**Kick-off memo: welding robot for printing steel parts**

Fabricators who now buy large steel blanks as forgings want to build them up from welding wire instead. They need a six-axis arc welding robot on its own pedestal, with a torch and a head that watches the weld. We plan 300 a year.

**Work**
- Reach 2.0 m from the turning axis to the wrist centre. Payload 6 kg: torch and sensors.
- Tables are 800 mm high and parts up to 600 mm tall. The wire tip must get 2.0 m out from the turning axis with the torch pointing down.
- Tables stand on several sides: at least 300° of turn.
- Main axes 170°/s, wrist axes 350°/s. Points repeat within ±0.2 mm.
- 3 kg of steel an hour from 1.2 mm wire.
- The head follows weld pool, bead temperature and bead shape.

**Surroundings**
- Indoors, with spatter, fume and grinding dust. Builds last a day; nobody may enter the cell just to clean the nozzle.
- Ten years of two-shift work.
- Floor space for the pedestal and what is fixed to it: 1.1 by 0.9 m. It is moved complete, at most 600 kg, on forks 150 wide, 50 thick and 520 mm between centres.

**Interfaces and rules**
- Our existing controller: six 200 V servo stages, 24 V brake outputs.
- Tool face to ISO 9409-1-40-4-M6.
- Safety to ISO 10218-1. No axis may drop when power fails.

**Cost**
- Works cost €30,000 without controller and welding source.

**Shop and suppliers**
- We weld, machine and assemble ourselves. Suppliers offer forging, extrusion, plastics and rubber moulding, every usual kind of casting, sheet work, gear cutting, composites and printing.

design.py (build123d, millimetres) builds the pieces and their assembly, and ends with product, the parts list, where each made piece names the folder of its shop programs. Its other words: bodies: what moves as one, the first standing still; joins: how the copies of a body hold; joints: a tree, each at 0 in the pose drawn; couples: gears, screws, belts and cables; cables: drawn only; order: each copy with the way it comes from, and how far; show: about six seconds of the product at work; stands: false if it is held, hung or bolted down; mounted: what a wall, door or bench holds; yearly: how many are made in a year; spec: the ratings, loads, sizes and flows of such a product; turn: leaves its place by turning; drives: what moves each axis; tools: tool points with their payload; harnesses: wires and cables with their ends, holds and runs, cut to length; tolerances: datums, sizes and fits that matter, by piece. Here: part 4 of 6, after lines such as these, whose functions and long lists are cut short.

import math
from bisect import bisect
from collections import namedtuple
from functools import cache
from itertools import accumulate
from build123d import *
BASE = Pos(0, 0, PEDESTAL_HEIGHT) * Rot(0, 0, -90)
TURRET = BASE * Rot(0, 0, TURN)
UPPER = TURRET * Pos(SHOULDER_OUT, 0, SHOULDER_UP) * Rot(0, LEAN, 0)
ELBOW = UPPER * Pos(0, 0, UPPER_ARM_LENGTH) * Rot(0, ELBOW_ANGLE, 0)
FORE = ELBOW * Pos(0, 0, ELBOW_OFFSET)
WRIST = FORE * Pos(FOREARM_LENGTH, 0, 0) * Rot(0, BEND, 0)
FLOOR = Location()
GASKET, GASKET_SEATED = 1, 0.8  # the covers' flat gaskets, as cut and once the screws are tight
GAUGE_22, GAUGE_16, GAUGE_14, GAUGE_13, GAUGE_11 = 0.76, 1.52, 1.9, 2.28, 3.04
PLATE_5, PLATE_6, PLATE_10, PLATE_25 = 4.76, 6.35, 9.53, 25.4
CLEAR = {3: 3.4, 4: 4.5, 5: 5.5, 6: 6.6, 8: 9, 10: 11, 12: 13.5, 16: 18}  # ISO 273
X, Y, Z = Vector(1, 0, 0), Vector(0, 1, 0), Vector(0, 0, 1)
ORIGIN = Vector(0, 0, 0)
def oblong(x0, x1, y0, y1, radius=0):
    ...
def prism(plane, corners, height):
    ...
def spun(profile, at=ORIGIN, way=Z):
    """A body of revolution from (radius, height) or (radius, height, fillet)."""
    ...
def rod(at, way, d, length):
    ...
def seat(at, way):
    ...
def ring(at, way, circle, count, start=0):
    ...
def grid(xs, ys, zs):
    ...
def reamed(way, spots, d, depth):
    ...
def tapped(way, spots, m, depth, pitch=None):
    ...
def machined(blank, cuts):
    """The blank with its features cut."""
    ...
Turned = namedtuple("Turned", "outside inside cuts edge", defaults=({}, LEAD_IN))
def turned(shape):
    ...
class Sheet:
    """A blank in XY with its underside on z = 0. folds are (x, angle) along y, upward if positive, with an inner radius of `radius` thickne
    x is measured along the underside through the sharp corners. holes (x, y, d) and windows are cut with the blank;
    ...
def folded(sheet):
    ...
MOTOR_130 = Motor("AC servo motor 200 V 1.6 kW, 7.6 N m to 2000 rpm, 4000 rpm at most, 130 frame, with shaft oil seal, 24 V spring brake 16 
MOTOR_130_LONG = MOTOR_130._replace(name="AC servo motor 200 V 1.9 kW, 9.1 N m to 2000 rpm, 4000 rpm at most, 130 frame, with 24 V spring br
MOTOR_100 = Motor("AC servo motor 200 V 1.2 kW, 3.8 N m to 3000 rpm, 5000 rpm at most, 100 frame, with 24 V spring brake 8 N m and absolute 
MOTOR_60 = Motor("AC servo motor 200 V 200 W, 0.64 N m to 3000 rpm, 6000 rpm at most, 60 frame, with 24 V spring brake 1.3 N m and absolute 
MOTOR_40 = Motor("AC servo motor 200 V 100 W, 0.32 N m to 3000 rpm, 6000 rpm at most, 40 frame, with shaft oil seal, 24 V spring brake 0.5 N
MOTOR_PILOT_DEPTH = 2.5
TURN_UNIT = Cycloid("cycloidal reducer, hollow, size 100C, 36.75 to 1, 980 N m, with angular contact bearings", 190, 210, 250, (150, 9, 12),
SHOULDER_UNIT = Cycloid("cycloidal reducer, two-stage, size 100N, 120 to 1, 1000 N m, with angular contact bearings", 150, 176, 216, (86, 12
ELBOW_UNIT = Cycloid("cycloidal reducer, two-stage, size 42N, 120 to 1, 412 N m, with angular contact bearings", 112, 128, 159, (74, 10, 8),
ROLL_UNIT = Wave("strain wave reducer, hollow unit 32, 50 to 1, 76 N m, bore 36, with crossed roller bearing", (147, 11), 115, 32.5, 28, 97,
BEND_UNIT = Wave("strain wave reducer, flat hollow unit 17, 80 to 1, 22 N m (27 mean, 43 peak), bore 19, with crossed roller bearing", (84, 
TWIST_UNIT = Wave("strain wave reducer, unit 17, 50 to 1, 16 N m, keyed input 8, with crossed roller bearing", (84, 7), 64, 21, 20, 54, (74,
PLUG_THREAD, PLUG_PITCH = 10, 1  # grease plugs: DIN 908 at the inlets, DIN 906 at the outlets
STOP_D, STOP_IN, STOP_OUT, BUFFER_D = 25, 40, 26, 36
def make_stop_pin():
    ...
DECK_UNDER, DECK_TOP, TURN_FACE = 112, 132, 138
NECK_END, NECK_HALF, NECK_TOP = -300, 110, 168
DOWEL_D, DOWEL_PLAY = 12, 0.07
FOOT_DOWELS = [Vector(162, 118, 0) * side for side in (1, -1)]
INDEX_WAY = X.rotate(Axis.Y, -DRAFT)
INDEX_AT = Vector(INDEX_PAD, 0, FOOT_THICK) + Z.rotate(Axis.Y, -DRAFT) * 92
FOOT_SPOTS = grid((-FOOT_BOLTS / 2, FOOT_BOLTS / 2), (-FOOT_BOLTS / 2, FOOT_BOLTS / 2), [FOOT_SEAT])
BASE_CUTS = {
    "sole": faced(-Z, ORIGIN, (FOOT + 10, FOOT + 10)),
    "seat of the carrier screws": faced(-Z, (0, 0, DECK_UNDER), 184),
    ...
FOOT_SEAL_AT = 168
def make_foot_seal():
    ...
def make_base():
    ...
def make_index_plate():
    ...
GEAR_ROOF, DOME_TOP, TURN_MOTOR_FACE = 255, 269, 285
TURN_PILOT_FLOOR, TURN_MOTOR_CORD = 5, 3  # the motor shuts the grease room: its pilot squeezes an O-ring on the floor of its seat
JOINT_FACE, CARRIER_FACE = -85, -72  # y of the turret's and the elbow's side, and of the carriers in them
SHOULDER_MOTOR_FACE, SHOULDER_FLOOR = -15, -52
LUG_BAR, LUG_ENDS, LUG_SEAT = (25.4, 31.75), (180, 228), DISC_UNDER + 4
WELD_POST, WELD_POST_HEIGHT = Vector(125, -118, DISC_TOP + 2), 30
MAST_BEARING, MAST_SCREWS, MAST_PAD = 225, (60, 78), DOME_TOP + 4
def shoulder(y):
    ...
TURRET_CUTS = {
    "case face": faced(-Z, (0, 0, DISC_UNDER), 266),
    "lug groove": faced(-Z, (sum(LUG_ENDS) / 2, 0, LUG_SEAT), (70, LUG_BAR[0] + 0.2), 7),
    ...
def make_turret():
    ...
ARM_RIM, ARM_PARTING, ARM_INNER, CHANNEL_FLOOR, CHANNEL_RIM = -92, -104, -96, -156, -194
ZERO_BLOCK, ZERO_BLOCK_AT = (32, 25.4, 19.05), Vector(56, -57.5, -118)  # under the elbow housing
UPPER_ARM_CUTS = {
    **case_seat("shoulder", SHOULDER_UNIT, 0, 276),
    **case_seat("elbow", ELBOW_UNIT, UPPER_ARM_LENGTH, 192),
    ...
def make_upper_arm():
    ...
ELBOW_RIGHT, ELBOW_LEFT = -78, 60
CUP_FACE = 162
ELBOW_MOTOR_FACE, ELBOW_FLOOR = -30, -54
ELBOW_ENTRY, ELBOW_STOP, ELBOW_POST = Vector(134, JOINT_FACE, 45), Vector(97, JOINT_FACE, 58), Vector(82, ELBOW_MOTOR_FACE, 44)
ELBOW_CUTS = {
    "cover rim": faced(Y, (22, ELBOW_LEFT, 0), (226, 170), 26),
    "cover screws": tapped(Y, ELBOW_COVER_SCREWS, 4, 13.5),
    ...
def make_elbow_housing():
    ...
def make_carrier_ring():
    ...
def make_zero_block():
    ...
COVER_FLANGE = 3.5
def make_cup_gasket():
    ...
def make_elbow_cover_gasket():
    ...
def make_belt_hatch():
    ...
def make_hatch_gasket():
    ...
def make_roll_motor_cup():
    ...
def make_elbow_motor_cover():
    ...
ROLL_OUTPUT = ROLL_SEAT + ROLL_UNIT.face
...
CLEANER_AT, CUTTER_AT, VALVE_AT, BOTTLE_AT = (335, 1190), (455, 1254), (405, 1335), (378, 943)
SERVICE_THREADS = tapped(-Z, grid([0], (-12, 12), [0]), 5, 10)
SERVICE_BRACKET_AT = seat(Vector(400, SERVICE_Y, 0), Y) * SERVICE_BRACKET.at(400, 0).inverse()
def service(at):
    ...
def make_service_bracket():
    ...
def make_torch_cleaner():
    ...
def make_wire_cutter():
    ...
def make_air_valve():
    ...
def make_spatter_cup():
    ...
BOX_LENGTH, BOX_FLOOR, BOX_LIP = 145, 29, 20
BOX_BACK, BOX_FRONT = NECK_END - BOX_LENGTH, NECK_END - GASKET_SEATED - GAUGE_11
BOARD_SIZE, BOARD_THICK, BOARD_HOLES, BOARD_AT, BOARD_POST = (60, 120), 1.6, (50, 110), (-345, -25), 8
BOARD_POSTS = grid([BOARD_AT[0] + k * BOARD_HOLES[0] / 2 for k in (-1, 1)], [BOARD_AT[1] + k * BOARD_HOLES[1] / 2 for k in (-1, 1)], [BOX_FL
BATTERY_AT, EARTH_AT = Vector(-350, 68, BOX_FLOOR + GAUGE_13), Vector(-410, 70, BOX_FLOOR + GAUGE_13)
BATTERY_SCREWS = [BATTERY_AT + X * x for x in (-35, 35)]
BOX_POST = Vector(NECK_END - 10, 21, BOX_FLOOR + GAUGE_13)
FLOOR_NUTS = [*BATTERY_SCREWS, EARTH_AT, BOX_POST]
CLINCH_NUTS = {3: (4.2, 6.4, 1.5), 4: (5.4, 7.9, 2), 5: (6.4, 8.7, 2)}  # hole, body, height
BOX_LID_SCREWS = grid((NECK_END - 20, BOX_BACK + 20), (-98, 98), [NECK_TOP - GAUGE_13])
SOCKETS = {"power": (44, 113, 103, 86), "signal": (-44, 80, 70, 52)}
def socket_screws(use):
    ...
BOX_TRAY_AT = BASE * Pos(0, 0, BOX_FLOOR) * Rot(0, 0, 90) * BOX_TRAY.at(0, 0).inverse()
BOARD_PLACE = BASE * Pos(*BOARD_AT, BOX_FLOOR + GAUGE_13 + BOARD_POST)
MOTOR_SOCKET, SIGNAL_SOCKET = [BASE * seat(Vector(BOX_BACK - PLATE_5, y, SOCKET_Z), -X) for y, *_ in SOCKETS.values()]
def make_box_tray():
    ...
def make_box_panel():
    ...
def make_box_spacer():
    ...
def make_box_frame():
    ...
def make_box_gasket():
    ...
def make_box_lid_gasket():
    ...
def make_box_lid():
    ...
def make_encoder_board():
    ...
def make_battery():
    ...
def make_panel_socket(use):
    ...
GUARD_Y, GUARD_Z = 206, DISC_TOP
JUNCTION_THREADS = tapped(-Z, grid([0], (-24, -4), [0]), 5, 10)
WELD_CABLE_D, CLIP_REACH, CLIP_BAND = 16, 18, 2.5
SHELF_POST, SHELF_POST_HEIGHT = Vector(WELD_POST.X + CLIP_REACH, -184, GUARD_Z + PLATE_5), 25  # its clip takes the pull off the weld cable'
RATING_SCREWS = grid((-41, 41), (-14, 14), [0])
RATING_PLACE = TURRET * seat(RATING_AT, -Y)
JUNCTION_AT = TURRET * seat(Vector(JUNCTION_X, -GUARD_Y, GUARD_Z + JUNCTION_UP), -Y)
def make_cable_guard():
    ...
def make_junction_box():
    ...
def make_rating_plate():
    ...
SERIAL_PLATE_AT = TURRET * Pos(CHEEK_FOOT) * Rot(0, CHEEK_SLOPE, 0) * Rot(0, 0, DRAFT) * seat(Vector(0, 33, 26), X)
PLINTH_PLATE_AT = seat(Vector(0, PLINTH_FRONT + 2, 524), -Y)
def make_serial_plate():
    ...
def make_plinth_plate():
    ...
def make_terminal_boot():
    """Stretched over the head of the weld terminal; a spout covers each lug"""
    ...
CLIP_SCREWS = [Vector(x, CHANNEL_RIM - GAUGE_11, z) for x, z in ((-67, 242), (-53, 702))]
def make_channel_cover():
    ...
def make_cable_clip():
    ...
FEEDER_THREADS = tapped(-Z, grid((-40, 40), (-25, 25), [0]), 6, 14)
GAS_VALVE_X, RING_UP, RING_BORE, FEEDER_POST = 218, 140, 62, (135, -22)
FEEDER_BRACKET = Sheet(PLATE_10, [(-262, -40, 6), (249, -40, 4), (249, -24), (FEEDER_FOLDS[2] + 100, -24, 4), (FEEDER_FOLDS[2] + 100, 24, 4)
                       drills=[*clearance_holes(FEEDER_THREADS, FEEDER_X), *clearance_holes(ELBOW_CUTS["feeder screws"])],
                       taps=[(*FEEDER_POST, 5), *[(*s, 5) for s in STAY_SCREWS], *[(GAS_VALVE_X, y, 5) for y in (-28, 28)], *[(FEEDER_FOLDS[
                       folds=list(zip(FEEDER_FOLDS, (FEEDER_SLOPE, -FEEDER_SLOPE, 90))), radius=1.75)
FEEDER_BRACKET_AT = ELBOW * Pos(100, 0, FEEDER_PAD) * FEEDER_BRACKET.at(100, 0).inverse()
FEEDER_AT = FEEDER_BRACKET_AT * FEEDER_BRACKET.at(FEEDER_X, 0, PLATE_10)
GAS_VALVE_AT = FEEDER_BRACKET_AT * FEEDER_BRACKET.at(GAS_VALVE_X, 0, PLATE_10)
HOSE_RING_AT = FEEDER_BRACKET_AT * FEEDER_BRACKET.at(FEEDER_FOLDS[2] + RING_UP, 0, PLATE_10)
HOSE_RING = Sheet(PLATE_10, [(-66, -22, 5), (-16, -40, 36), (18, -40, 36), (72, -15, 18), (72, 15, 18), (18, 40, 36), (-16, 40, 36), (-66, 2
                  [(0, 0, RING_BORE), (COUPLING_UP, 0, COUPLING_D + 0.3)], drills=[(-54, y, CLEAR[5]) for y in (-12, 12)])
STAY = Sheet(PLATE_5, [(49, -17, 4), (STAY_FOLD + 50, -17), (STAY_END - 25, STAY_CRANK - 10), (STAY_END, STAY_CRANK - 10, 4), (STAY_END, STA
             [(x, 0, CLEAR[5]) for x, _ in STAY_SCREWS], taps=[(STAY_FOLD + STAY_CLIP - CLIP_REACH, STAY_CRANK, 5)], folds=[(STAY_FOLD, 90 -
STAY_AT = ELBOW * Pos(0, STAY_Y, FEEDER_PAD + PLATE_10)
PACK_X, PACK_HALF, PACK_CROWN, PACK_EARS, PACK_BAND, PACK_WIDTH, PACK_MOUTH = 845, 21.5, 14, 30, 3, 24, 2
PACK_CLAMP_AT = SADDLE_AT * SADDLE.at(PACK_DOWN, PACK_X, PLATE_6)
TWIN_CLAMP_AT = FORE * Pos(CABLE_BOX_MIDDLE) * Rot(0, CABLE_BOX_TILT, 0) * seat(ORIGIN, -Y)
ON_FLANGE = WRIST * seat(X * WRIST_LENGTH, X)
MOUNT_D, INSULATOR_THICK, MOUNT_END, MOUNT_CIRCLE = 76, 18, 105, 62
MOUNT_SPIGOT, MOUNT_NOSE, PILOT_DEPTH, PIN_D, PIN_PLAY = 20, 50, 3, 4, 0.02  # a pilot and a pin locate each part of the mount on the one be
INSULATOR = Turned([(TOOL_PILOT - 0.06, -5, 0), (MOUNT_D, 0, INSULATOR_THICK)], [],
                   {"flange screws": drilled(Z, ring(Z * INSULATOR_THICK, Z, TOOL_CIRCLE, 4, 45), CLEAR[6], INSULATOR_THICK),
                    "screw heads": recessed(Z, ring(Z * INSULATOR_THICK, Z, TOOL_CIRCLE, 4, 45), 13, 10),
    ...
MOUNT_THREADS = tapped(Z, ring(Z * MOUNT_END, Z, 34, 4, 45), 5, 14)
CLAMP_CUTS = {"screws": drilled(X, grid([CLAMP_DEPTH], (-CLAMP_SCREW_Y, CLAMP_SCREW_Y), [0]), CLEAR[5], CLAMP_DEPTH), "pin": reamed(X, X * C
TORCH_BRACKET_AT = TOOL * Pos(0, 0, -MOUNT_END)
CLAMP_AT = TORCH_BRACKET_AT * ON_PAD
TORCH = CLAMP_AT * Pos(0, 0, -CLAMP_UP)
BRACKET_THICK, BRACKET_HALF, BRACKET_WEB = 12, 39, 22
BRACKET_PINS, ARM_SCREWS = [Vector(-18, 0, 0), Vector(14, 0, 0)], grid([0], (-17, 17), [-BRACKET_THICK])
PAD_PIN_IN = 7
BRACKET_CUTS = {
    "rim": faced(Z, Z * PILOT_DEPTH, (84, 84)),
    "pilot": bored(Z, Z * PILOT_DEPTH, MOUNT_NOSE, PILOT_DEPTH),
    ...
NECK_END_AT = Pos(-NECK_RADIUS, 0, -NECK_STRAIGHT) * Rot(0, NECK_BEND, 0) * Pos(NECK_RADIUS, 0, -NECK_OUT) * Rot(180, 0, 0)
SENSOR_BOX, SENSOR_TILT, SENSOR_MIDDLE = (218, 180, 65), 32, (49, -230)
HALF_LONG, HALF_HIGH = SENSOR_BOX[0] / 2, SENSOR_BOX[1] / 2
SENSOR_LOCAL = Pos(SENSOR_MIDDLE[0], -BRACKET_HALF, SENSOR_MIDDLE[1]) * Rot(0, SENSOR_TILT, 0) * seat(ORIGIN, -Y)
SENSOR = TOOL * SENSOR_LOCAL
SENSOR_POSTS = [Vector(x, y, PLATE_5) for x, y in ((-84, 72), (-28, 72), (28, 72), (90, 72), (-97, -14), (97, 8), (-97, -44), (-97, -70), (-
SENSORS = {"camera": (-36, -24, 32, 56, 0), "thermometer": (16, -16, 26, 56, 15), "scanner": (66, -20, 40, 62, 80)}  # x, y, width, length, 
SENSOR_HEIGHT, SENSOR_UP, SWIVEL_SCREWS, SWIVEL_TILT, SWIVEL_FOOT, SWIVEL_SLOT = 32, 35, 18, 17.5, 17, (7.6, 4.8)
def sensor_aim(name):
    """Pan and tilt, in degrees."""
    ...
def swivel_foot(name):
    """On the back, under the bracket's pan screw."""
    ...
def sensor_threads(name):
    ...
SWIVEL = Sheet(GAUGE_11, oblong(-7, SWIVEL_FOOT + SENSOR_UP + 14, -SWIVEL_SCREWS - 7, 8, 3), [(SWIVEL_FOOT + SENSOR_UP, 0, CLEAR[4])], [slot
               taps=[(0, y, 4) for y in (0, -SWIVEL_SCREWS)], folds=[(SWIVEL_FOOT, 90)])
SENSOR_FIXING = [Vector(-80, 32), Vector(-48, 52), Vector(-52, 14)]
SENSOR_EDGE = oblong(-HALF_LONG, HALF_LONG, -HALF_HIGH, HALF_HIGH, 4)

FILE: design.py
SENSOR_FLOOR = PLATE_10 - HALF_HIGH
SENSOR_SOCKET_X, SENSOR_SOCKET_HOLE = (-2, 66), 20.4
SENSOR_BACK = Sheet(PLATE_5, SENSOR_EDGE, windows=[[(*tuple((swivel_foot(name) * Pos(x, y)).position)[:2], r) for x, y, r in slot(0, SWIVEL_SCREWS, *SWIVEL_SLOT)] for name in SENSORS],
                    drills=[(*tuple(swivel_foot(name).position)[:2], CLEAR[4]) for name in SENSORS],
                    taps=[*[(s.X, s.Y, 4) for s in SENSOR_POSTS], *[(s.X, s.Y, 5) for s in SENSOR_FIXING]])
SOLE_SCREWS = tapped(Y, grid((-98, -88, -50, 0, 50, 88, 98), [SENSOR_BOX[2]], [PLATE_10 / 2]), 3, 8)
LID_FOLD = HALF_HIGH + 8  # a lip keeps spatter off the lid
SENSOR_LID = Sheet(GAUGE_14, oblong(-HALF_HIGH, LID_FOLD + 12, -HALF_LONG, HALF_LONG, 4),
                   [*[(-s.Y, s.X, CLEAR[4]) for s in SENSOR_POSTS], *[(HALF_HIGH - s.Z, s.X, CLEAR[3]) for s in SOLE_SCREWS.spots]], folds=[(LID_FOLD, 90)])
SENSOR_WRAP = Sheet(GAUGE_14, oblong(SENSOR_FLOOR - HALF_HIGH - HALF_LONG, HALF_HIGH + HALF_LONG - SENSOR_FLOOR, 0, SENSOR_BOX[2]), [(x, SENSOR_BOX[2] / 2, SENSOR_SOCKET_HOLE) for x in SENSOR_SOCKET_X],
                    folds=[(-HALF_LONG, 90), (HALF_LONG, 90)])
# The bonded window only seals the box. Fume and spatter fall on a plain glass under it, which slides out of its guide once a thumb screw is off
SOLE_WINDOW, GLASS = oblong(-96, 96, 5, 41, 8), ((-100, 100), (3, 43), (0, 2))
GLASS_SCREWS, GLASS_STOP = [*grid((-70, -20, 30, 75), [50], [PLATE_10]), *grid([-104.5], (8, 34), [PLATE_10])], Vector(103.5, 23, PLATE_10)
SENSOR_SOLE = Sheet(PLATE_10, oblong(-HALF_LONG, HALF_LONG, 0, SENSOR_BOX[2]), windows=[SOLE_WINDOW], taps=[(s.X, s.Y, 3) for s in (*GLASS_SCREWS, GLASS_STOP)])
GLASS_GUIDE = Sheet(GAUGE_13, [(-HALF_LONG, -4, 3), (100, -4, 1), (100, 2.7, 1), (-100.3, 2.7), (-100.3, 43.3), (100, 43.3, 1), (100, 56, 3), (-HALF_LONG, 56, 3)], [(s.X, s.Y, CLEAR[3]) for s in GLASS_SCREWS])
GLASS_FRAME = Sheet(GAUGE_14, oblong(-HALF_LONG, 100, -4, 56, 3), GLASS_GUIDE.holes, [oblong(-96, 94, 5, 41, 8)])
SENSOR_SOCKETS = [SENSOR * seat(Vector(x, HALF_HIGH, PLATE_5 + SENSOR_BOX[2] / 2), Y) for x in SENSOR_SOCKET_X]
SENSOR_ARM_Z = -MOUNT_END - BRACKET_THICK
SENSOR_ARM = Sheet(PLATE_6, [(-24, -22, 6), (14, -22, 4), (14, -48, 6), (BRACKET_HALF + 88, -48, 6), (BRACKET_HALF + 88, 24, 6), (-24, 24, 6)],
                   drills=[*[(s.X, s.Y, 10) for s in MOUNT_THREADS.spots], *[(-s.Y, -s.X, CLEAR[5]) for s in ARM_SCREWS],
                           *[(BRACKET_HALF + SENSOR_ARM_Z - s.Z, -s.X, CLEAR[5]) for s in ((SENSOR_LOCAL * Pos(f)).position for f in SENSOR_FIXING)]],
                   folds=[(BRACKET_HALF, 90)], radius=1.5)
SENSOR_ARM_CUTS = {"pins": reamed(Z, [(-s.Y, -s.X, PLATE_6) for s in BRACKET_PINS], PIN_D + PIN_PLAY, PLATE_6)}


def sensor_place(name):
    x, y, *_ = SENSORS[name]
    pan, tilt = sensor_aim(name)
    return SENSOR * Pos(x, y, PLATE_5 + SENSOR_UP) * Rot(0, 0, pan) * Rot(tilt, 0, 0)


@cache
def make_sensor_swivel():
    return folded(SWIVEL)


def make_sensor_back():
    return folded(SENSOR_BACK)


def make_sensor_lid():
    return folded(SENSOR_LID)


def make_sensor_wrap():
    return folded(SENSOR_WRAP)


def make_sensor_sole():
    return machined(folded(SENSOR_SOLE), {"lid screws": SOLE_SCREWS})


def make_sensor_arm():
    return machined(folded(SENSOR_ARM), SENSOR_ARM_CUTS)


def make_sensor_window():
    return block((-101, 101), (1, 45), (0, 2), 4)


def make_spatter_glass():
    return block(*GLASS, 1)


def make_glass_guide():
    return folded(GLASS_GUIDE)


def make_glass_frame():
    return folded(GLASS_FRAME)


def make_sensor(name):
    _, _, width, length, _ = SENSORS[name]
    with BuildPart() as sensor:
        add([prism(Plane.XY.offset(-SENSOR_HEIGHT / 2), oblong(-width / 2, width / 2, -length / 2, length / 2, 3), SENSOR_HEIGHT), rod(Y * -length / 2, -Y, 24, 9)])
    return machined(sensor.part, {"screws": sensor_threads(name)})


@cache
def make_sensor_socket():
    return turned(Turned([(20, -12, 0), (27, 0, 4), (23, 4, 14)], []))  # drawn filled by its leads


@cache
def make_socket_nut():
    return hexagon_nut(20, 24, 4)


# ---- Standard parts. What is screwed in bears on z = 0 and points down.
CAP_HEADS = {3: (5.5, 2.5), 4: (7, 3), 5: (8.5, 4), 6: (10, 5), 8: (13, 6), 10: (16, 8), 12: (18, 10), 16: (24, 14)}  # ISO 4762: head, key
BUTTON_HEADS = {3: (5.7, 1.65, 2), 4: (7.6, 2.2, 2.5), 5: (9.5, 2.75, 3)}  # ISO 7380: head, height, key
TERMINAL_STUD = 12


def hexagon(z, flats, height):
    return prism(Plane.XY.offset(z), [tuple((X * flats / math.sqrt(3)).rotate(Axis.Z, 60 * k))[:2] for k in range(6)], height)


def shank(m, length):
    return [(0, -length), (0.4 * m, -length), (m / 2, 0.1 * m - length), (m / 2, 0)]


def headed(profile, key, depth):
    with BuildPart() as screw:
        with BuildSketch(Plane.XZ):
            Polygon(*profile, align=None)
        revolve(axis=Axis.Z)
        add(hexagon(profile[-1][1], key, -depth), mode=Mode.SUBTRACT)
    return screw.part


def make_cap_screw(m, length):
    head, key = CAP_HEADS[m]
    return headed([*shank(m, length), (head / 2, 0), (head / 2, 0.9 * m), (0.45 * head, m), (0, m)], key, 0.55 * m)


def make_button_screw(m, length):
    head, height, key = BUTTON_HEADS[m]
    return headed([*shank(m, length), (head / 2, 0), (head / 2, 0.2 * height), (0.4 * head, 0.65 * height), (0.24 * head, height), (0, height)], key, 0.65 * height)


def make_set_screw(m, length):
    return headed([*shank(m, length), (0, 0)], m / 2, length / 2)


def make_grease_plug(m, length):
    return headed([*shank(m, length), (7, 0), (7, 3), (0, 3)], 5, 5)


def make_taper_plug(m, length):
    return headed([*shank(m, length), (0, 0)], 5, 4)  # its taper of 1 in 16 is left out


def make_thumb_screw(m, length):
    """DIN 464"""
    with BuildPart() as screw:
        add(spun([*shank(m, length), (m, 0), (m, 5), (2 * m, 5, 0.4), (2 * m, 7.5, 0.4), (0, 7.5)]))
    return screw.part


POST_FLATS = {3: 5.5, 4: 7, 5: 8}
POST_STUD = {3: 5, 4: 4.5, 5: 8}


def make_post(m, height):
    with BuildPart() as post:
        add([hexagon(0, POST_FLATS[m], height), rod(ORIGIN, -Z, m, POST_STUD[m])])
        add(rod(Z * height, -Z, m, 2 * m), mode=Mode.SUBTRACT)
    return post.part


def make_stop_buffer(pin, height):
    """Its bore is 3% under the pin's size, and the pin's head keeps it on."""
    r = round(0.97 * pin, 1) / 2
    with BuildPart() as buffer:
        add(spun([(r, 0), (BUFFER_D / 2, 0, 1.5), (BUFFER_D / 2, height, 1.5), (r, height)]))
    return buffer.part


def make_weld_terminal(m, height):
    with BuildPart() as terminal:
        add(spun([*shank(m, TERMINAL_STUD), (14, 0), (14, 8), (11, 10), (11, height - 10), (14, height - 8), (14, height), (0, height)]))
        add(rod(Z * height, -Z, m, 2 * m), mode=Mode.SUBTRACT)
    return terminal.part


def make_clinch_nut(m, length):
    hole, d, height = CLINCH_NUTS[m]
    with BuildPart() as nut:
        add([rod(ORIGIN, Z, d, height), rod(ORIGIN, -Z, hole + 0.08, length)])
        Hole(m / 2)
    return nut.part


def hexagon_nut(m, flats, height):
    with BuildPart() as nut:
        add(hexagon(0, flats, height))
        Hole(m / 2)
    return nut.part


WASHERS = {6: (6.4, 12, 1.6), 8: (8.4, 18, 2), 16: (17, 30, 3)}  # ISO 7089; M8: DIN 6796, pressed flat
TOOTHED_WASHERS = {4: (4.3, 8, 0.5), 5: (5.3, 10, 0.6), 8: (8.4, 15, 0.8)}  # DIN 6798 A
HEXAGON_HEADS = {8: (13, 5.3)}  # ISO 4017


def make_toothed_washer(m, thick):
    bore, d, _ = TOOTHED_WASHERS[m]
    with BuildPart() as washer:
        with BuildSketch():
            Circle(d / 2)
            Circle(bore / 2, mode=Mode.SUBTRACT)
            with PolarLocations(d / 2, 10):
                Rectangle((d - bore) / 2, thick, mode=Mode.SUBTRACT)
        extrude(amount=thick)
    return washer.part


@cache
def make_washer(m):
    bore, d, thick = WASHERS[m]
    return turned(Turned([(d, 0, thick)], [(bore, 0, thick)], edge=0.1))


def make_sems_screw(m, length):
    """A hexagon screw with a captive spring washer; it bears on the washer's underside."""
    thick = WASHERS[m][2]
    with BuildPart() as sems:
        add([spun([*shank(m, length - thick), (m / 2, thick), (0, thick)]), make_washer(m), hexagon(thick, *HEXAGON_HEADS[m])])
    return sems.part


@cache
def make_anchor_nut():
    return hexagon_nut(16, 24, 14.8)


ANCHOR_LENGTH = 45  # what stands above the concrete


@cache
def make_floor_anchor():
    return turned(Turned([(16, -ANCHOR_LENGTH, 0)], []))


def make_dowel(d, length):
    return turned(Turned([(d, 0, length)], []))


def make_diamond_pin(d, length):
    """Its head bears on two lands along x, and is relieved along y. Its shank is the thicker, so the tube's face shuts it in."""
    with BuildPart() as pin:
        add(turned(Turned([(d - DIAMOND_PLAY, TUBE_DOWEL_IN / 2, length)], [])))
        add(prism(Plane.XY, [(d / 2, DIAMOND_LAND / 2), (0, 0.4 * d), (-d / 2, DIAMOND_LAND / 2), (-d / 2, -DIAMOND_LAND / 2), (0, -0.4 * d), (d / 2, -DIAMOND_LAND / 2)], length), mode=Mode.INTERSECT)
        add(make_dowel(TUBE_DOWEL_SHANK + DIAMOND_PRESS, TUBE_DOWEL_IN))
    return pin.part


GLAND_THREAD, CONDUIT_D = 12, 23


def make_conduit_gland():
    with BuildPart() as gland:
        add([rod(ORIGIN, -Z, 32, GLAND_THREAD), hexagon(0, 34, 5), spun([(0, 5), (16, 5), (16, 16, 3), (0, 16)])])
        Hole(CONDUIT_D / 2)
    return gland.part


# ---- Fastenings: kind, thread, length, the link that carries them
# Screws go in with medium thread lock, or with a nylon patch where they bear on ABS, and the carriers' faces and the flanges of the twist motor and its unit get flange sealant; none of this is drawn
Fastening = namedtuple("Fastening", "make m length link places")
CAP, BUTTON, GRUB, PLUG, POST, BUFFER, TERMINAL, CLINCH = make_cap_screw, make_button_screw, make_set_screw, make_grease_plug, make_post, make_stop_buffer, make_weld_terminal, make_clinch_nut
DOWEL, DIAMOND, TOOTHED, SEMS, TAPER, THUMB = make_dowel, make_diamond_pin, make_toothed_washer, make_sems_screw, make_taper_plug, make_thumb_screw


def over(frame, cut, grip=0):
    """Places above a tapped pattern, on what the screws grip."""
    return standing(frame, cut.way, cut.spots, grip)


def standing(frame, way, spots, grip=0):
    return [frame * seat(Vector(spot) + way * grip, way) for spot in spots]


def on_motor(frame, motor):
    return standing(frame, Z, ring(ORIGIN, Z, motor.circle, 4, 45), motor.flange)


def on_key(frame, motor, z, length):
    return standing(frame, X, [Z * z], motor.shaft / 2 + motor.key[1] + length)


FOOT_BAR_Y = (FRAME_FRONT + 42, FRAME_BACK - 42)
ANCHORS = grid([x for x, _, _ in FOOT_BAR.drills], FOOT_BAR_Y, [FOOT_BAR_THICK])
WASHER_THICK = WASHERS[16][2]
INSULATOR_FLOOR = INSULATOR_THICK - INSULATOR.cuts["screw heads"].depth
SERVICE_PLACES = [service(at) for at in (CLEANER_AT, CUTTER_AT, VALVE_AT, BOTTLE_AT)]
PARKED_PLUG = seat(Vector(0, -WEB_Y, PARKED_PLUG_Z), -Y)
CENTRE_GEAR_AT = TURN_SLEEVE_AT * Pos(0, 0, SLEEVE_TOP)
TOOL_FLANGE_AT = TWIST_UNIT_AT * Pos(0, 0, TWIST_UNIT.face)
NOZZLE_AT = TORCH * NECK_END_AT
SENSOR_SOLE_AT = SENSOR * Pos(0, SENSOR_FLOOR, PLATE_5) * Rot(90, 0, 0)
# The arm's lower clip holds the cable forward of its screw, so that it clears the junction box when the arm lies back on its stop
CLIPS = [*(place * Rot(0, 0, turn) for place, turn in zip(standing(UPPER, -Y, CLIP_SCREWS), (180, 0))), TURRET * Pos(SHELF_POST + Z * SHELF_POST_HEIGHT),
         STAY_AT * STAY.at(*STAY.taps[0][:2]) * Rot(0, 180, 0)]
STOPS = [*over(BASE, BASE_CUTS["stop pin"]), *over(TURRET, TURRET_CUTS["stop pins"]), *over(ELBOW, ELBOW_CUTS["stop pin"])]
WELD_LUGS = TURRET * Pos(WELD_POST + Z * WELD_POST_HEIGHT)
BONDS = [*over(BASE, BASE_CUTS["bonding bolts"]), seat(COLUMN_EARTH, X)]
INDEX_PLACE = BASE * Plane(INDEX_AT, x_dir=Y, z_dir=INDEX_WAY).location
SWIVELS = [SENSOR * swivel_foot(name) * Rot(0, 0, 180) for name in SENSORS]
RING_LUG, WELD_LUG = 0.8, 4  # thick
PULLEY_KEY = PULLEY_SET_SCREW.spots[0].Z

FASTENINGS = {name: Fastening(*row) for name, row in {
    "Column bolt": (CAP, 16, 45, "base", standing(FLOOR, Z, COLUMN_BOLTS, PLATE_25)),
    "Head bolt": (CAP, 16, 45, "base", standing(FLOOR, Z, HEAD_BOLTS)),
    "Column dowel": (DOWEL, DOWEL_D, 50, "base", standing(FLOOR, Z, COLUMN_DOWELS, -PLATE_25)),
    "Foot dowel": (DOWEL, DOWEL_D, 40, "base", standing(BASE, Z, FOOT_DOWELS, -20)),
    "Foot bolt": (CAP, 16, 55, "base", standing(BASE, Z, FOOT_SPOTS, WASHER_THICK)),
    "Gauge screw": (CAP, 8, 20, "base", standing(FLOOR, -X, [(-COLUMN_HALF, *s) for s in SIDE_SCREWS[:2]], PLATE_10)),
    "Service bracket screw": (CAP, 8, 16, "base", standing(FLOOR, X, [(COLUMN_HALF, *s) for s in SIDE_SCREWS[2:]], PLATE_5)),
    "Service unit screw": (CAP, 5, 12, "base", [place for at in SERVICE_PLACES for place in over(at, SERVICE_THREADS, PLATE_5)]),
    "Parked plug screw": (CAP, 5, 30, "base", standing(PARKED_PLUG, Z, grid((-12, 12), [0], [24]))),
    "Box screw": (CAP, 8, 160, "base", over(BASE, BASE_CUTS["box screws"], BOX_LENGTH + PLATE_5)),
    "Lid clinch nut": (CLINCH, 4, 2.2, "base", standing(BASE, -Z, BOX_LID_SCREWS, GAUGE_13)),
    "Floor clinch nut": (CLINCH, 4, 2.2, "base", standing(BASE, -Z, FLOOR_NUTS, GAUGE_13)),
    "Board clinch nut": (CLINCH, 3, 2.2, "base", standing(BASE, -Z, BOARD_POSTS, GAUGE_13)),
    "Box tie post": (POST, 4, 60, "base", standing(BASE, Z, [BOX_POST])),
    "Box lid screw": (BUTTON, 4, 8, "base", standing(BASE, Z, BOX_LID_SCREWS, GAUGE_13 + GASKET_SEATED)),
    "Socket screw": (CAP, 4, 10, "base", [place for at, use in zip((MOTOR_SOCKET, SIGNAL_SOCKET), SOCKETS) for place in standing(at, Z, socket_screws(use), 5)]),
    "Board post": (POST, 3, BOARD_POST, "base", standing(BASE, Z, BOARD_POSTS)),
    "Board screw": (CAP, 3, 6, "base", standing(BASE, Z, BOARD_POSTS, BOARD_POST + BOARD_THICK)),
    "Battery screw": (CAP, 4, 10, "base", standing(BASE, Z, BATTERY_SCREWS, 5)),
    "Earth washer": (TOOTHED, 4, 0.5, "base", standing(BASE, Z, [EARTH_AT])),
    "Earth screw": (BUTTON, 4, 6, "base", standing(BASE, Z, [EARTH_AT], 0.5 + RING_LUG)),
    "Base earth washer": (TOOTHED, 5, 0.6, "base", over(BASE, BASE_CUTS["earth screw"])),
    "Base earth screw": (CAP, 5, 10, "base", over(BASE, BASE_CUTS["earth screw"], 0.6 + RING_LUG)),
    "Bonding washer": (TOOTHED, 8, 0.8, "base", BONDS),
    "Bonding bolt": (CAP, 8, 12, "base", [place * Pos(0, 0, 0.8 + RING_LUG * lugs) for place, lugs in zip(BONDS, (1, 0, 1))]),
    "Index plate screw": (BUTTON, 4, 10, "base", over(BASE, BASE_CUTS["index screws"], GAUGE_11)),
    "Turn buffer": (BUFFER, STOP_D, STOP_OUT, "base", STOPS[:1]),
    "Turn outlet plug": (TAPER, PLUG_THREAD, 8, "base", over(BASE, BASE_CUTS["grease outlet"])),
    "Deck tie post": (POST, 5, 60, "base", over(BASE, BASE_CUTS["tie post"])),
    "Turn carrier screw": (CAP, 12, 45, "base", over(TURN_CARRIER_AT, carrier_threads(TURN_UNIT), TURN_FACE - DECK_UNDER)),
    "Turn case screw": (CAP, 10, 35, "turret", over(TURRET, TURRET_CUTS["case screws"], TURN_UNIT.seat - TURN_UNIT.flange_from)),
    "Centre gear screw": (CAP, 5, 25, "turn input", over(TURN_SLEEVE_AT, SLEEVE_THREADS, GEAR_FACE - 3)),
    "Pinion set screw": (GRUB, 5, 6, "turn rotor", on_key(TURN_MOTOR, MOTOR_130, -SET_SCREW_AT, 6)),
    "Turn motor screw": (CAP, 8, 30, "turret", on_motor(TURN_MOTOR, MOTOR_130)),
    "Lug screw": (CAP, 10, 35, "turret", over(TURRET, TURRET_CUTS["lug screws"], LUG_BAR[1] - LUG_HEADS)),
    "Guard screw": (CAP, 6, 16, "turret", over(TURRET, TURRET_CUTS["guard screws"], PLATE_5)),
    "Junction box screw": (CAP, 5, 12, "turret", over(JUNCTION_AT, JUNCTION_THREADS, PLATE_5)),
    "Rating plate screw": (BUTTON, 3, 6, "turret", standing(RATING_PLACE, Z, RATING_SCREWS, GAUGE_16)),
    "Shelf tie post": (POST, 5, SHELF_POST_HEIGHT, "turret", standing(TURRET, Z, [SHELF_POST])),
    "Shelf clip screw": (BUTTON, 5, 10, "turret", [CLIPS[2] * Pos(0, 0, CLIP_BAND)]),
    "Turret tie post": (POST, 5, 60, "turret", over(TURRET, TURRET_CUTS["tie post"])),
    "Mast screw": (CAP, 6, 16, "turret", over(TURRET, TURRET_CUTS["mast screws"], PLATE_6)),
    "Weld terminal": (TERMINAL, 8, WELD_POST_HEIGHT, "turret", over(TURRET, TURRET_CUTS["weld terminal"])),
    "Weld terminal screw": (SEMS, 8, 20, "turret", [WELD_LUGS * Pos(0, 0, WELD_LUG)]),  # clamps two lugs, of the weld cable and of the lead-in; one is drawn
    "Turn grease plug": (PLUG, PLUG_THREAD, 8, "turret", over(TURRET, TURRET_CUTS["turn grease plug"])),
    "Shoulder outlet plug": (TAPER, PLUG_THREAD, 8, "turret", over(TURRET, TURRET_CUTS["grease outlet"])),
    "Shoulder buffer": (BUFFER, STOP_D, STOP_OUT, "turret", STOPS[1:3]),
    "Shoulder carrier screw": (CAP, 10, 35, "turret", over(SHOULDER_CARRIER_AT, carrier_threads(SHOULDER_UNIT), SHOULDER_FLOOR - CARRIER_FACE)),
    "Shoulder motor screw": (CAP, 8, 30, "turret", on_motor(SHOULDER_MOTOR, MOTOR_130_LONG)),
    "Shoulder set screw": (GRUB, 5, 5, "shoulder rotor", on_key(SHOULDER_MOTOR, MOTOR_130_LONG, -SET_SCREW_AT, 5)),
    "Shoulder case screw": (CAP, 8, 35, "upper arm", over(UPPER, UPPER_ARM_CUTS["shoulder case screws"], SHOULDER_UNIT.seat - SHOULDER_UNIT.flange_from)),
    "Elbow case screw": (CAP, 6, 30, "upper arm", over(UPPER, UPPER_ARM_CUTS["elbow case screws"], ELBOW_UNIT.seat - ELBOW_UNIT.flange_from)),
    "Arm grease plug": (PLUG, PLUG_THREAD, 8, "upper arm", over(UPPER, UPPER_ARM_CUTS["grease plugs"])),
    "Arm tie post": (POST, 5, 30, "upper arm", over(UPPER, UPPER_ARM_CUTS["tie posts"])),
    "Channel cover screw": (BUTTON, 5, 12, "upper arm", over(UPPER, UPPER_ARM_CUTS["cover screws"], GAUGE_11)),
    "Clip clinch nut": (CLINCH, 5, 3, "upper arm", standing(UPPER, Y, CLIP_SCREWS, GAUGE_11)),
    "Clip screw": (BUTTON, 5, 8, "upper arm", standing(UPPER, -Y, CLIP_SCREWS, CLIP_BAND)),
    "Elbow carrier screw": (CAP, 8, 35, "elbow", over(ELBOW_CARRIER_AT, carrier_threads(ELBOW_UNIT), ELBOW_FLOOR - CARRIER_FACE + PLATE_5)),
    "Elbow motor screw": (CAP, 8, 30, "elbow", on_motor(ELBOW_MOTOR, MOTOR_100)),
    "Elbow set screw": (GRUB, 5, 5, "elbow rotor", on_key(ELBOW_MOTOR, MOTOR_100, -SET_SCREW_AT, 5)),
    "Elbow buffer": (BUFFER, STOP_D, STOP_OUT, "elbow", STOPS[3:]),
    "Elbow tie post": (POST, 5, 90, "elbow", over(ELBOW, ELBOW_CUTS["tie post"])),
    "Elbow outlet plug": (TAPER, PLUG_THREAD, 8, "elbow", over(ELBOW, ELBOW_CUTS["grease outlet"])),
    "Elbow earth washer": (TOOTHED, 4, 0.5, "elbow", over(ELBOW, ELBOW_CUTS["earth screws"])),
    "Elbow earth screw": (CAP, 4, 8, "elbow", over(ELBOW, ELBOW_CUTS["earth screws"], 0.5 + RING_LUG)),
    "Hatch screw": (BUTTON, 4, 10, "elbow", over(ELBOW, ELBOW_CUTS["hatch screws"], GAUGE_13 + GASKET_SEATED)),
    "Inspection plug": (PLUG, PLUG_THREAD, 8, "elbow", over(ELBOW, ELBOW_CUTS["inspection plug"])),
    "Blanking screw": (CAP, 6, 8, "elbow", over(ELBOW, ELBOW_CUTS["blanking screw"])),
    "Zero block screw": (CAP, 5, 30, "elbow", over(ELBOW, ELBOW_CUTS["block screws"], ZERO_BLOCK[2])),
    "Elbow cover screw": (CAP, 4, 12, "elbow", over(ELBOW, ELBOW_CUTS["cover screws"], COVER_FLANGE + GASKET_SEATED)),
    "Cup screw": (CAP, 4, 12, "elbow", over(ELBOW, ELBOW_CUTS["cup screws"], COVER_FLANGE + GASKET_SEATED)),
    "Roll case screw": (CAP, 5, 20, "elbow", over(ELBOW, ELBOW_CUTS["roll unit screws"], ROLL_UNIT.flange[1])),
    "Roll motor screw": (CAP, 4, 12, "elbow", on_motor(ROLL_MOTOR, MOTOR_60)),
    "Roll plate screw": (CAP, 4, 12, "elbow", over(ELBOW, ELBOW_CUTS["motor plate screws"], PLATE_5)),
    "Roll set screw": (GRUB, 4, 5, "roll rotor", on_key(ROLL_MOTOR_PULLEY, MOTOR_60, PULLEY_KEY, 5)),
    "Roll pulley screw": (CAP, 4, 16, "roll input", over(ROLL_UNIT_AT, hub_threads(ROLL_UNIT), PULLEY_WIDTH)),
    "Feeder bracket screw": (CAP, 6, 20, "elbow", over(ELBOW, ELBOW_CUTS["feeder screws"], PLATE_10)),
    "Feeder screw": (CAP, 6, 20, "elbow", over(FEEDER_AT, FEEDER_THREADS, PLATE_10)),
    "Feeder tie post": (POST, 5, 60, "elbow", [FEEDER_BRACKET_AT * FEEDER_BRACKET.at(*FEEDER_POST, PLATE_10)]),
    "Stay screw": (CAP, 5, 12, "elbow", standing(STAY_AT, Z, [(x, y, PLATE_5) for x, y, _ in STAY.holes])),
    "Stay clip screw": (BUTTON, 5, 8, "elbow", [CLIPS[3] * Pos(0, 0, CLIP_BAND)]),
    "Gas valve screw": (CAP, 5, 12, "elbow", standing(GAS_VALVE_AT, Z, grid([0], (-28, 28), [5]))),
    "Hose ring screw": (CAP, 5, 16, "elbow", standing(HOSE_RING_AT, Z, [(x, y, PLATE_10) for x, y, _ in HOSE_RING.drills])),
    "Roll output screw": (CAP, 5, 30, "forearm", over(ROLL_UNIT_AT, output_threads(ROLL_UNIT), ROLL_FLANGE_END - ROLL_OUTPUT)),
    "Tube root screw": (CAP, 6, 30, "forearm", over(ALONG_FOREARM, ROLL_FLANGE.cuts["tube screws"], TUBE_ROOT_FLANGE[1])),
    "Tube end screw": (CAP, 5, 20, "forearm", over(FORE, WRIST_HOUSING_CUTS["flange screws"], TUBE_END_FLANGE[1])),
    "Tube root dowel": (DIAMOND, TUBE_DOWEL, TUBE_DOWEL_LENGTH, "forearm", over(ALONG_FOREARM, ROLL_FLANGE.cuts["dowels"], -TUBE_DOWEL_IN)),
    "Tube end dowel": (DIAMOND, TUBE_DOWEL, TUBE_DOWEL_LENGTH, "forearm", over(FORE, WRIST_HOUSING_CUTS["dowels"], -TUBE_DOWEL_IN)),
    "Forearm earth washer": (TOOTHED, 4, 0.5, "forearm", over(FORE, WRIST_HOUSING_CUTS["earth screws"])),
    "Forearm earth screw": (BUTTON, 4, 8, "forearm", over(FORE, WRIST_HOUSING_CUTS["earth screws"], 0.5 + RING_LUG)),
    "Bend case screw": (CAP, 3, 12, "forearm", over(FORE, WRIST_HOUSING_CUTS["bend unit screws"], BEND_UNIT.flange[1])),
    "Bend motor screw": (CAP, 4, 10, "forearm", on_motor(BEND_MOTOR, MOTOR_40)),
    "Bend plate screw": (CAP, 4, 12, "forearm", over(FORE, WRIST_HOUSING_CUTS["motor plate screws"], PLATE_5)),
    "Bend set screw": (GRUB, 4, 6, "bend rotor", on_key(BEND_MOTOR_PULLEY, MOTOR_40, PULLEY_KEY, 6)),
    "Bend pulley screw": (CAP, 3, 16, "bend input", over(BEND_UNIT_AT, hub_threads(BEND_UNIT), PULLEY_WIDTH)),
    "Bulb tie post": (POST, 5, 60, "forearm", standing(FORE, Y, [BULB_POST])),
    "Wrist tie post": (POST, 5, 20, "forearm", over(FORE, WRIST_HOUSING_CUTS["tie posts"])),
    "Belt cover screw": (CAP, 4, 12, "forearm", over(FORE, WRIST_HOUSING_CUTS["cover screws"], COVER_FLANGE + GASKET_SEATED)),
    "Saddle screw": (CAP, 5, 16, "forearm", over(FORE, WRIST_HOUSING_CUTS["saddle screws"], PLATE_6)),
    "Pack clamp screw": (BUTTON, 5, 10, "forearm", standing(PACK_CLAMP_AT, Z, grid((-PACK_EARS, PACK_EARS), [0], [PACK_BAND]))),
    "Twin clamp screw": (CAP, 8, 55, "forearm", standing(TWIN_CLAMP_AT, -Z, [ORIGIN], PLATE_10)),
    "Hanger screw": (CAP, 5, 20, "forearm", over(FORE, WRIST_HOUSING_CUTS["hanger screws"], PLATE_10)),
    "Bend output screw": (CAP, 3, 12, "wrist", over(BEND_OUTPUT_AT, output_threads(BEND_UNIT), 5)),
    "Twist motor screw": (CAP, 4, 12, "wrist", on_motor(TWIST_MOTOR, MOTOR_40)),
    "Twist end screw": (CAP, 3, 8, "twist rotor", over(TWIST_MOTOR, SHAFT_THREAD, GENERATOR_WEB)),
    "Wrist earth washer": (TOOTHED, 4, 0.5, "wrist", over(WRIST, WRIST_BODY_CUTS["earth screw"])),
    "Wrist earth screw": (BUTTON, 4, 8, "wrist", over(WRIST, WRIST_BODY_CUTS["earth screw"], 0.5 + RING_LUG)),
    "Twist case screw": (CAP, 3, 12, "wrist", over(WRIST, WRIST_BODY_CUTS["twist unit screws"], TWIST_UNIT.flange[1])),
    "Wrist lid screw": (BUTTON, 3, 8, "wrist", over(WRIST, WRIST_BODY_CUTS["lid screws"], GAUGE_14 + GASKET_SEATED)),
    "Wrist cap screw": (CAP, 4, 12, "wrist", over(WRIST, WRIST_BODY_CUTS["cap screws"], COVER_FLANGE + GASKET_SEATED)),
    "Twist output screw": (CAP, 4, 12, "hand", over(TWIST_UNIT_AT, output_threads(TWIST_UNIT), 4)),
    "Insulator screw": (CAP, 6, 20, "hand", over(TOOL_FLANGE_AT, TOOL_FLANGE.cuts["tool screws"], INSULATOR_FLOOR + WASHERS[6][2])),
    "Mount screw": (CAP, 5, 16, "hand", over(ON_FLANGE, INSULATOR.cuts["mount screws"], 6)),
    "Mount pin": (DOWEL, PIN_D, 16, "hand", over(ON_FLANGE, INSULATOR.cuts["mount pin"], -8)),
    "Bracket pin": (DOWEL, PIN_D, 26, "hand", standing(TORCH_BRACKET_AT, -Z, BRACKET_PINS[:1], -8)),
    "Sensor arm pin": (DOWEL, PIN_D, 16, "hand", standing(TORCH_BRACKET_AT, -Z, BRACKET_PINS[1:], 2)),
    "Clamp pin": (DOWEL, PIN_D, 16, "hand", over(TORCH_BRACKET_AT, BRACKET_CUTS["clamp pin"], -PAD_PIN_IN)),
    "Torch bracket screw": (CAP, 5, 20, "hand", over(ON_FLANGE, MOUNT_THREADS, BRACKET_THICK)),
    "Sensor mount screw": (CAP, 5, 16, "hand", over(TORCH_BRACKET_AT, BRACKET_CUTS["sensor arm screws"], PLATE_6)),
    "Clamp screw": (CAP, 5, 55, "hand", over(CLAMP_AT, CLAMP_CUTS["screws"])),
    "Sensor arm screw": (CAP, 5, 12, "hand", standing(SENSOR, -Z, SENSOR_FIXING, PLATE_6)),
    "Pan screw": (BUTTON, 4, 8, "hand", [place for at in SWIVELS for place in standing(at, -Z, [(x, y, 0) for x, y, _ in SWIVEL.taps], PLATE_5)]),
    "Sensor screw": (BUTTON, 4, 8, "hand", [place for name in SENSORS for place in over(sensor_place(name), sensor_threads(name), GAUGE_11)]),
    "Sensor lid post": (POST, 4, SENSOR_BOX[2], "hand", standing(SENSOR, Z, SENSOR_POSTS)),
    "Sensor lid screw": (BUTTON, 4, 8, "hand", standing(SENSOR, Z, SENSOR_POSTS, SENSOR_BOX[2] + GAUGE_14)),
    "Sensor sole screw": (BUTTON, 3, 8, "hand", over(SENSOR_SOLE_AT, SOLE_SCREWS, GAUGE_14)),
    "Glass frame screw": (BUTTON, 3, 10, "hand", standing(SENSOR_SOLE_AT, Z, GLASS_SCREWS, GAUGE_13 + GAUGE_14)),
    "Glass thumb screw": (THUMB, 3, 6, "hand", standing(SENSOR_SOLE_AT, Z, [GLASS_STOP])),
}.items()}


def fitted(name):
    make, m, length, _, places = FASTENINGS[name]
    piece = make(m, length)
    return [place * piece for place in places]


if __name__ == "__main__":
    assembly = Compound(children=[
        *[Pos(0, y, 0) * make_foot_bar() for y in FOOT_BAR_Y],  # Foot bar
        *[seat(Vector(x, FRAME_BACK, DECK_Z - FORK_TUBE[1] / 2), -Y) * make_fork_tube() for x in (-FORK_TUBE_X, FORK_TUBE_X)],  # Fork tube
        *[seat(Y * y, -Y) * make_sill() for y in (FRAME_FRONT + 2 + PLATE_6, FRAME_BACK)],  # Sill
        Pos(0, 0, DECK_Z) * make_deck(),  # Deck-1
        *[seat(X * x, X) * make_plinth_side() for x in (-PLINTH_HALF, PLINTH_INNER)],  # Plinth side
        *[seat(Y * y, -Y) * make_plinth_end() for y in (PLINTH_FRONT + 2 + PLATE_6, FRAME_BACK)],  # Plinth end
        Pos(0, 0, PLINTH_Z[1]) * make_plinth_roof(),  # Plinth roof-1
        Pos(0, 0, PLINTH_Z[1]) * make_plinth_flange(),  # Plinth flange-1
        Pos(0, 0, COLUMN_Z[0] - PLATE_25) * make_column_foot(),  # Column foot-1
        *[seat(X * x, X) * make_column_side() for x in (-COLUMN_HALF, COLUMN_INNER)],  # Column side
        *[seat(Y * y, -Y) * make_column_web() for y in (PLATE_6 - WEB_Y, WEB_Y)],  # Column web
        Pos(0, 0, COLUMN_Z[1] - PLATE_25) * make_column_head(),  # Column head-1
        Pos(0, 0, COLUMN_Z[1]) * make_column_top(),  # Column top-1
        *[Pos(x, y, PLINTH_Z[1]) * make_grommet(PLATE_5) for x, y, _ in ROOF_HOLES],  # Roof grommet
        seat(Vector(0, -WEB_Y, WEB_HOLE_Z), Y) * make_grommet(PLATE_6),  # Web grommet-1
        seat(Vector(COLUMN_INNER, *SIDE_HOLE), X) * make_grommet(PLATE_10),  # Side grommet-1

        *[Pos(s.X, s.Y, ANCHOR_LENGTH) * make_floor_anchor() for s in ANCHORS],  # Floor anchor
        *[Pos(s) * make_washer(16) for s in ANCHORS],  # Anchor washer
        *[Pos(s + Z * WASHER_THICK) * make_anchor_nut() for s in ANCHORS],  # Anchor nut
        *[BASE * Pos(s) * make_washer(16) for s in FOOT_SPOTS],  # Foot washer
        GAUGE_AT * make_gauge_plate(),  # Gauge plate-1
        GAUGE_AT * Pos(0, 0, PLATE_10) * make_gauge_arm(),  # Gauge arm-1
        GAUGE_AT * seat(Z * (PLATE_10 + GAUGE_PIN_AT), -Y) * make_gauge_pin(),  # Gauge pin-1
        PLINTH_PLATE_AT * make_plinth_plate(),  # Plinth plate-1
        PARKED_PLUG * make_parked_plug(),  # Parked plug-1
        SERVICE_BRACKET_AT * make_service_bracket(),  # Service bracket-1
        service(CLEANER_AT) * make_torch_cleaner(),  # Torch cleaner-1
        service(CUTTER_AT) * make_wire_cutter(),  # Wire cutter-1
        service(VALVE_AT) * make_air_valve(),  # Air valve-1
        service(BOTTLE_AT) * make_spatter_cup(),  # Spatter cup-1

        BASE * make_base(),  # Base-1
        *[BASE * Rot(0, 0, turn) * Pos(0, FOOT_SEAL_AT, 0) * make_foot_seal() for turn in (0, 90, 180, 270)],  # Foot seal
        BASE * make_turn_cable_tube(),  # Turn cable tube-1
        BASE * make_turn_tube_liner(),  # Turn tube liner-1
        INDEX_PLACE * make_index_plate(),  # Index plate-1
        *[place * make_stop_pin() for place in STOPS],  # Stop pin
        BOX_TRAY_AT * make_box_tray(),  # Box tray-1
        BASE * seat(X * (BOX_BACK - PLATE_5), X) * make_box_panel(),  # Box panel-1
        *[place * make_box_spacer() for place in over(BASE, BASE_CUTS["box screws"], NECK_END - BOX_FRONT)],  # Box spacer
        BASE * seat(X * BOX_FRONT, X) * make_box_frame(),  # Box frame-1
        BASE * seat(X * (NECK_END - GASKET), X) * make_box_gasket(),  # Box gasket-1
        BASE * Pos(0, 0, NECK_TOP - GAUGE_13) * make_box_lid_gasket(),  # Box lid gasket-1
        BASE * Pos(0, 0, NECK_TOP - GAUGE_13 + GASKET_SEATED) * make_box_lid(),  # Box lid-1
        BOARD_PLACE * make_encoder_board(),  # Encoder board-1
        BASE * Pos(BATTERY_AT) * make_battery(),  # Backup battery-1
        MOTOR_SOCKET * make_panel_socket("power"),  # Power socket-1
        SIGNAL_SOCKET * make_panel_socket("signal"),  # Signal socket-1
        TURN_CARRIER_AT * make_cycloid_carrier(TURN_UNIT),  # Turn reducer carrier-1
        TURN_UNIT_AT * make_cycloid_case(TURN_UNIT),  # Turn reducer case-1
        TURN_SLEEVE_AT * make_turn_input_sleeve(),  # Turn reducer input-1
        TURN_CARRIER_AT * Pos(0, 0, GROOVE_AT) * make_o_ring(TURN_UNIT.carrier),  # Turn carrier O-ring-1
        TURN_UNIT_AT * Pos(0, 0, TURN_UNIT.seat + GROOVE_AT) * make_o_ring(TURN_UNIT.body),  # Turn case O-ring-1
        CENTRE_GEAR_AT * make_centre_gear(),  # Centre gear-1
        TURN_MOTOR * make_turn_pinion(),  # Turn pinion-1
        TURN_MOTOR * make_motor_flange(MOTOR_130),  # Turn motor flange-1
        TURN_MOTOR * make_motor_stator(MOTOR_130),  # Turn motor stator-1
        TURN_MOTOR * make_motor_rotor(MOTOR_130),  # Turn motor rotor-1
        TURN_MOTOR * make_motor_brake(MOTOR_130),  # Turn motor brake-1
        TURN_MOTOR * make_motor_encoder(MOTOR_130),  # Turn motor encoder-1

        TURRET * make_turret(),  # Turret-1
        TURRET * seat(Z * (GEAR_ROOF + 8), -Z) * make_shaft_seal(*SEALS["Turn"]),  # Turn shaft seal-1
        TURN_MOTOR * Pos(0, 0, -(MOTOR_PILOT_DEPTH + TURN_PILOT_FLOOR) / 2) * make_turn_motor_o_ring(),  # Turn motor O-ring-1
        TURRET * make_stop_lug(),  # Stop lug-1
        TURRET * Pos(0, 0, DOME_TOP) * make_mast_seal(),  # Mast seal-1
        TURRET * Pos(0, 0, MAST_PAD) * Rot(0, 0, MAST_BEARING) * make_mast_foot(),  # Mast foot-1
        TURRET * Pos(0, 0, MAST_TUBE_Z[0]) * make_cable_mast(),  # Cable mast-1
        TURRET * Pos(0, 0, MAST_TUBE_Z[1]) * make_mast_cap(),  # Mast cap-1
        TURRET * Pos(0, 0, MAST_TOP) * make_conduit_gland(),  # Mast gland-1
        RATING_PLACE * make_rating_plate(),  # Rating plate-1
        SERIAL_PLATE_AT * make_serial_plate(),  # Serial plate-1
        WELD_LUGS * make_terminal_boot(),  # Terminal boot-1
        TURRET * Pos(0, 0, GUARD_Z) * Rot(0, 0, -90) * make_cable_guard(),  # Cable guard-1
        JUNCTION_AT * make_junction_box(),  # Junction box-1
        TURRET * seat(shoulder(SHOULDER_FLOOR), -Y) * make_shaft_seal(*SEALS["Shoulder"]),  # Shoulder shaft seal-1
        SHOULDER_CARRIER_AT * make_cycloid_carrier(SHOULDER_UNIT),  # Shoulder reducer carrier-1
        SHOULDER_CASE_AT * make_cycloid_case(SHOULDER_UNIT),  # Shoulder reducer case-1
        SHOULDER_MOTOR * make_input_gear(SHOULDER_UNIT, MOTOR_130_LONG, SHOULDER_MOTOR_FACE - CARRIER_FACE),  # Shoulder reducer input-1
        SHOULDER_CARRIER_AT * Pos(0, 0, GROOVE_AT) * make_o_ring(SHOULDER_UNIT.carrier),  # Shoulder carrier O-ring-1
        SHOULDER_CASE_AT * Pos(0, 0, SHOULDER_UNIT.seat + GROOVE_AT) * make_o_ring(SHOULDER_UNIT.body),  # Shoulder case O-ring-1
        SHOULDER_MOTOR * make_motor_flange(MOTOR_130_LONG),  # Shoulder motor flange-1
        SHOULDER_MOTOR * make_motor_stator(MOTOR_130_LONG),  # Shoulder motor stator-1
        SHOULDER_MOTOR * make_motor_rotor(MOTOR_130_LONG),  # Shoulder motor rotor-1
        SHOULDER_MOTOR * make_motor_brake(MOTOR_130_LONG),  # Shoulder motor brake-1
        SHOULDER_MOTOR * make_motor_encoder(MOTOR_130_LONG),  # Shoulder motor encoder-1

        UPPER * make_upper_arm(),  # Upper arm-1
        UPPER * seat(Y * CHANNEL_RIM, -Y) * make_channel_cover(),  # Channel cover-1
        *[place * make_cable_clip() for place in CLIPS],  # Cable clip

        ELBOW * make_elbow_housing(),  # Elbow housing-1
        ELBOW_CARRIER_AT * Pos(0, 0, CARRIER_FACE - ELBOW_FLOOR - PLATE_5) * make_carrier_ring(),  # Carrier ring-1
        ELBOW * Pos(ZERO_BLOCK_AT) * make_zero_block(),  # Zero block-1
        ELBOW * seat(Y * (ELBOW_LEFT + GASKET), -Y) * make_elbow_cover_gasket(),  # Elbow cover gasket-1
        ELBOW * Pos(Y * GASKET_SEATED) * make_elbow_motor_cover(),  # Elbow motor cover-1
        ELBOW * seat(Y * (ELBOW_LEFT + GASKET), -Y) * make_hatch_gasket(),  # Hatch gasket-1
        ELBOW * seat(Y * (ELBOW_LEFT + GASKET_SEATED + GAUGE_13), -Y) * make_belt_hatch(),  # Belt hatch-1
        ELBOW * seat(X * CUP_FACE, X) * make_cup_gasket(),  # Cup gasket-1
        ELBOW * Pos(X * GASKET_SEATED) * make_roll_motor_cup(),  # Roll motor cup-1
        ELBOW * seat(ELBOW_ENTRY, -Y) * make_conduit_gland(),  # Conduit gland-1
        ELBOW * seat(Y * ELBOW_FLOOR, -Y) * make_shaft_seal(*SEALS["Elbow"]),  # Elbow shaft seal-1
        ELBOW_CARRIER_AT * make_cycloid_carrier(ELBOW_UNIT),  # Elbow reducer carrier-1
        ELBOW_CASE_AT * make_cycloid_case(ELBOW_UNIT),  # Elbow reducer case-1
        ELBOW_MOTOR * make_input_gear(ELBOW_UNIT, MOTOR_100, ELBOW_MOTOR_FACE - CARRIER_FACE),  # Elbow reducer input-1
        ELBOW_CARRIER_AT * Pos(0, 0, GROOVE_AT) * make_o_ring(ELBOW_UNIT.carrier),  # Elbow carrier O-ring-1
        ELBOW_CASE_AT * Pos(0, 0, ELBOW_UNIT.seat + GROOVE_AT) * make_o_ring(ELBOW_UNIT.body),  # Elbow case O-ring-1
        ELBOW_MOTOR * make_motor_flange(MOTOR_100),  # Elbow motor flange-1
        ELBOW_MOTOR * make_motor_stator(MOTOR_100),  # Elbow motor stator-1
        ELBOW_MOTOR * make_motor_rotor(MOTOR_100),  # Elbow motor rotor-1
        ELBOW_MOTOR * make_motor_brake(MOTOR_100),  # Elbow motor brake-1
        ELBOW_MOTOR * make_motor_encoder(MOTOR_100),  # Elbow motor encoder-1
        ROLL_UNIT_AT * make_wave_housing(ROLL_UNIT),  # Roll reducer case-1
        ROLL_UNIT_AT * make_wave_output(ROLL_UNIT),  # Roll reducer output-1
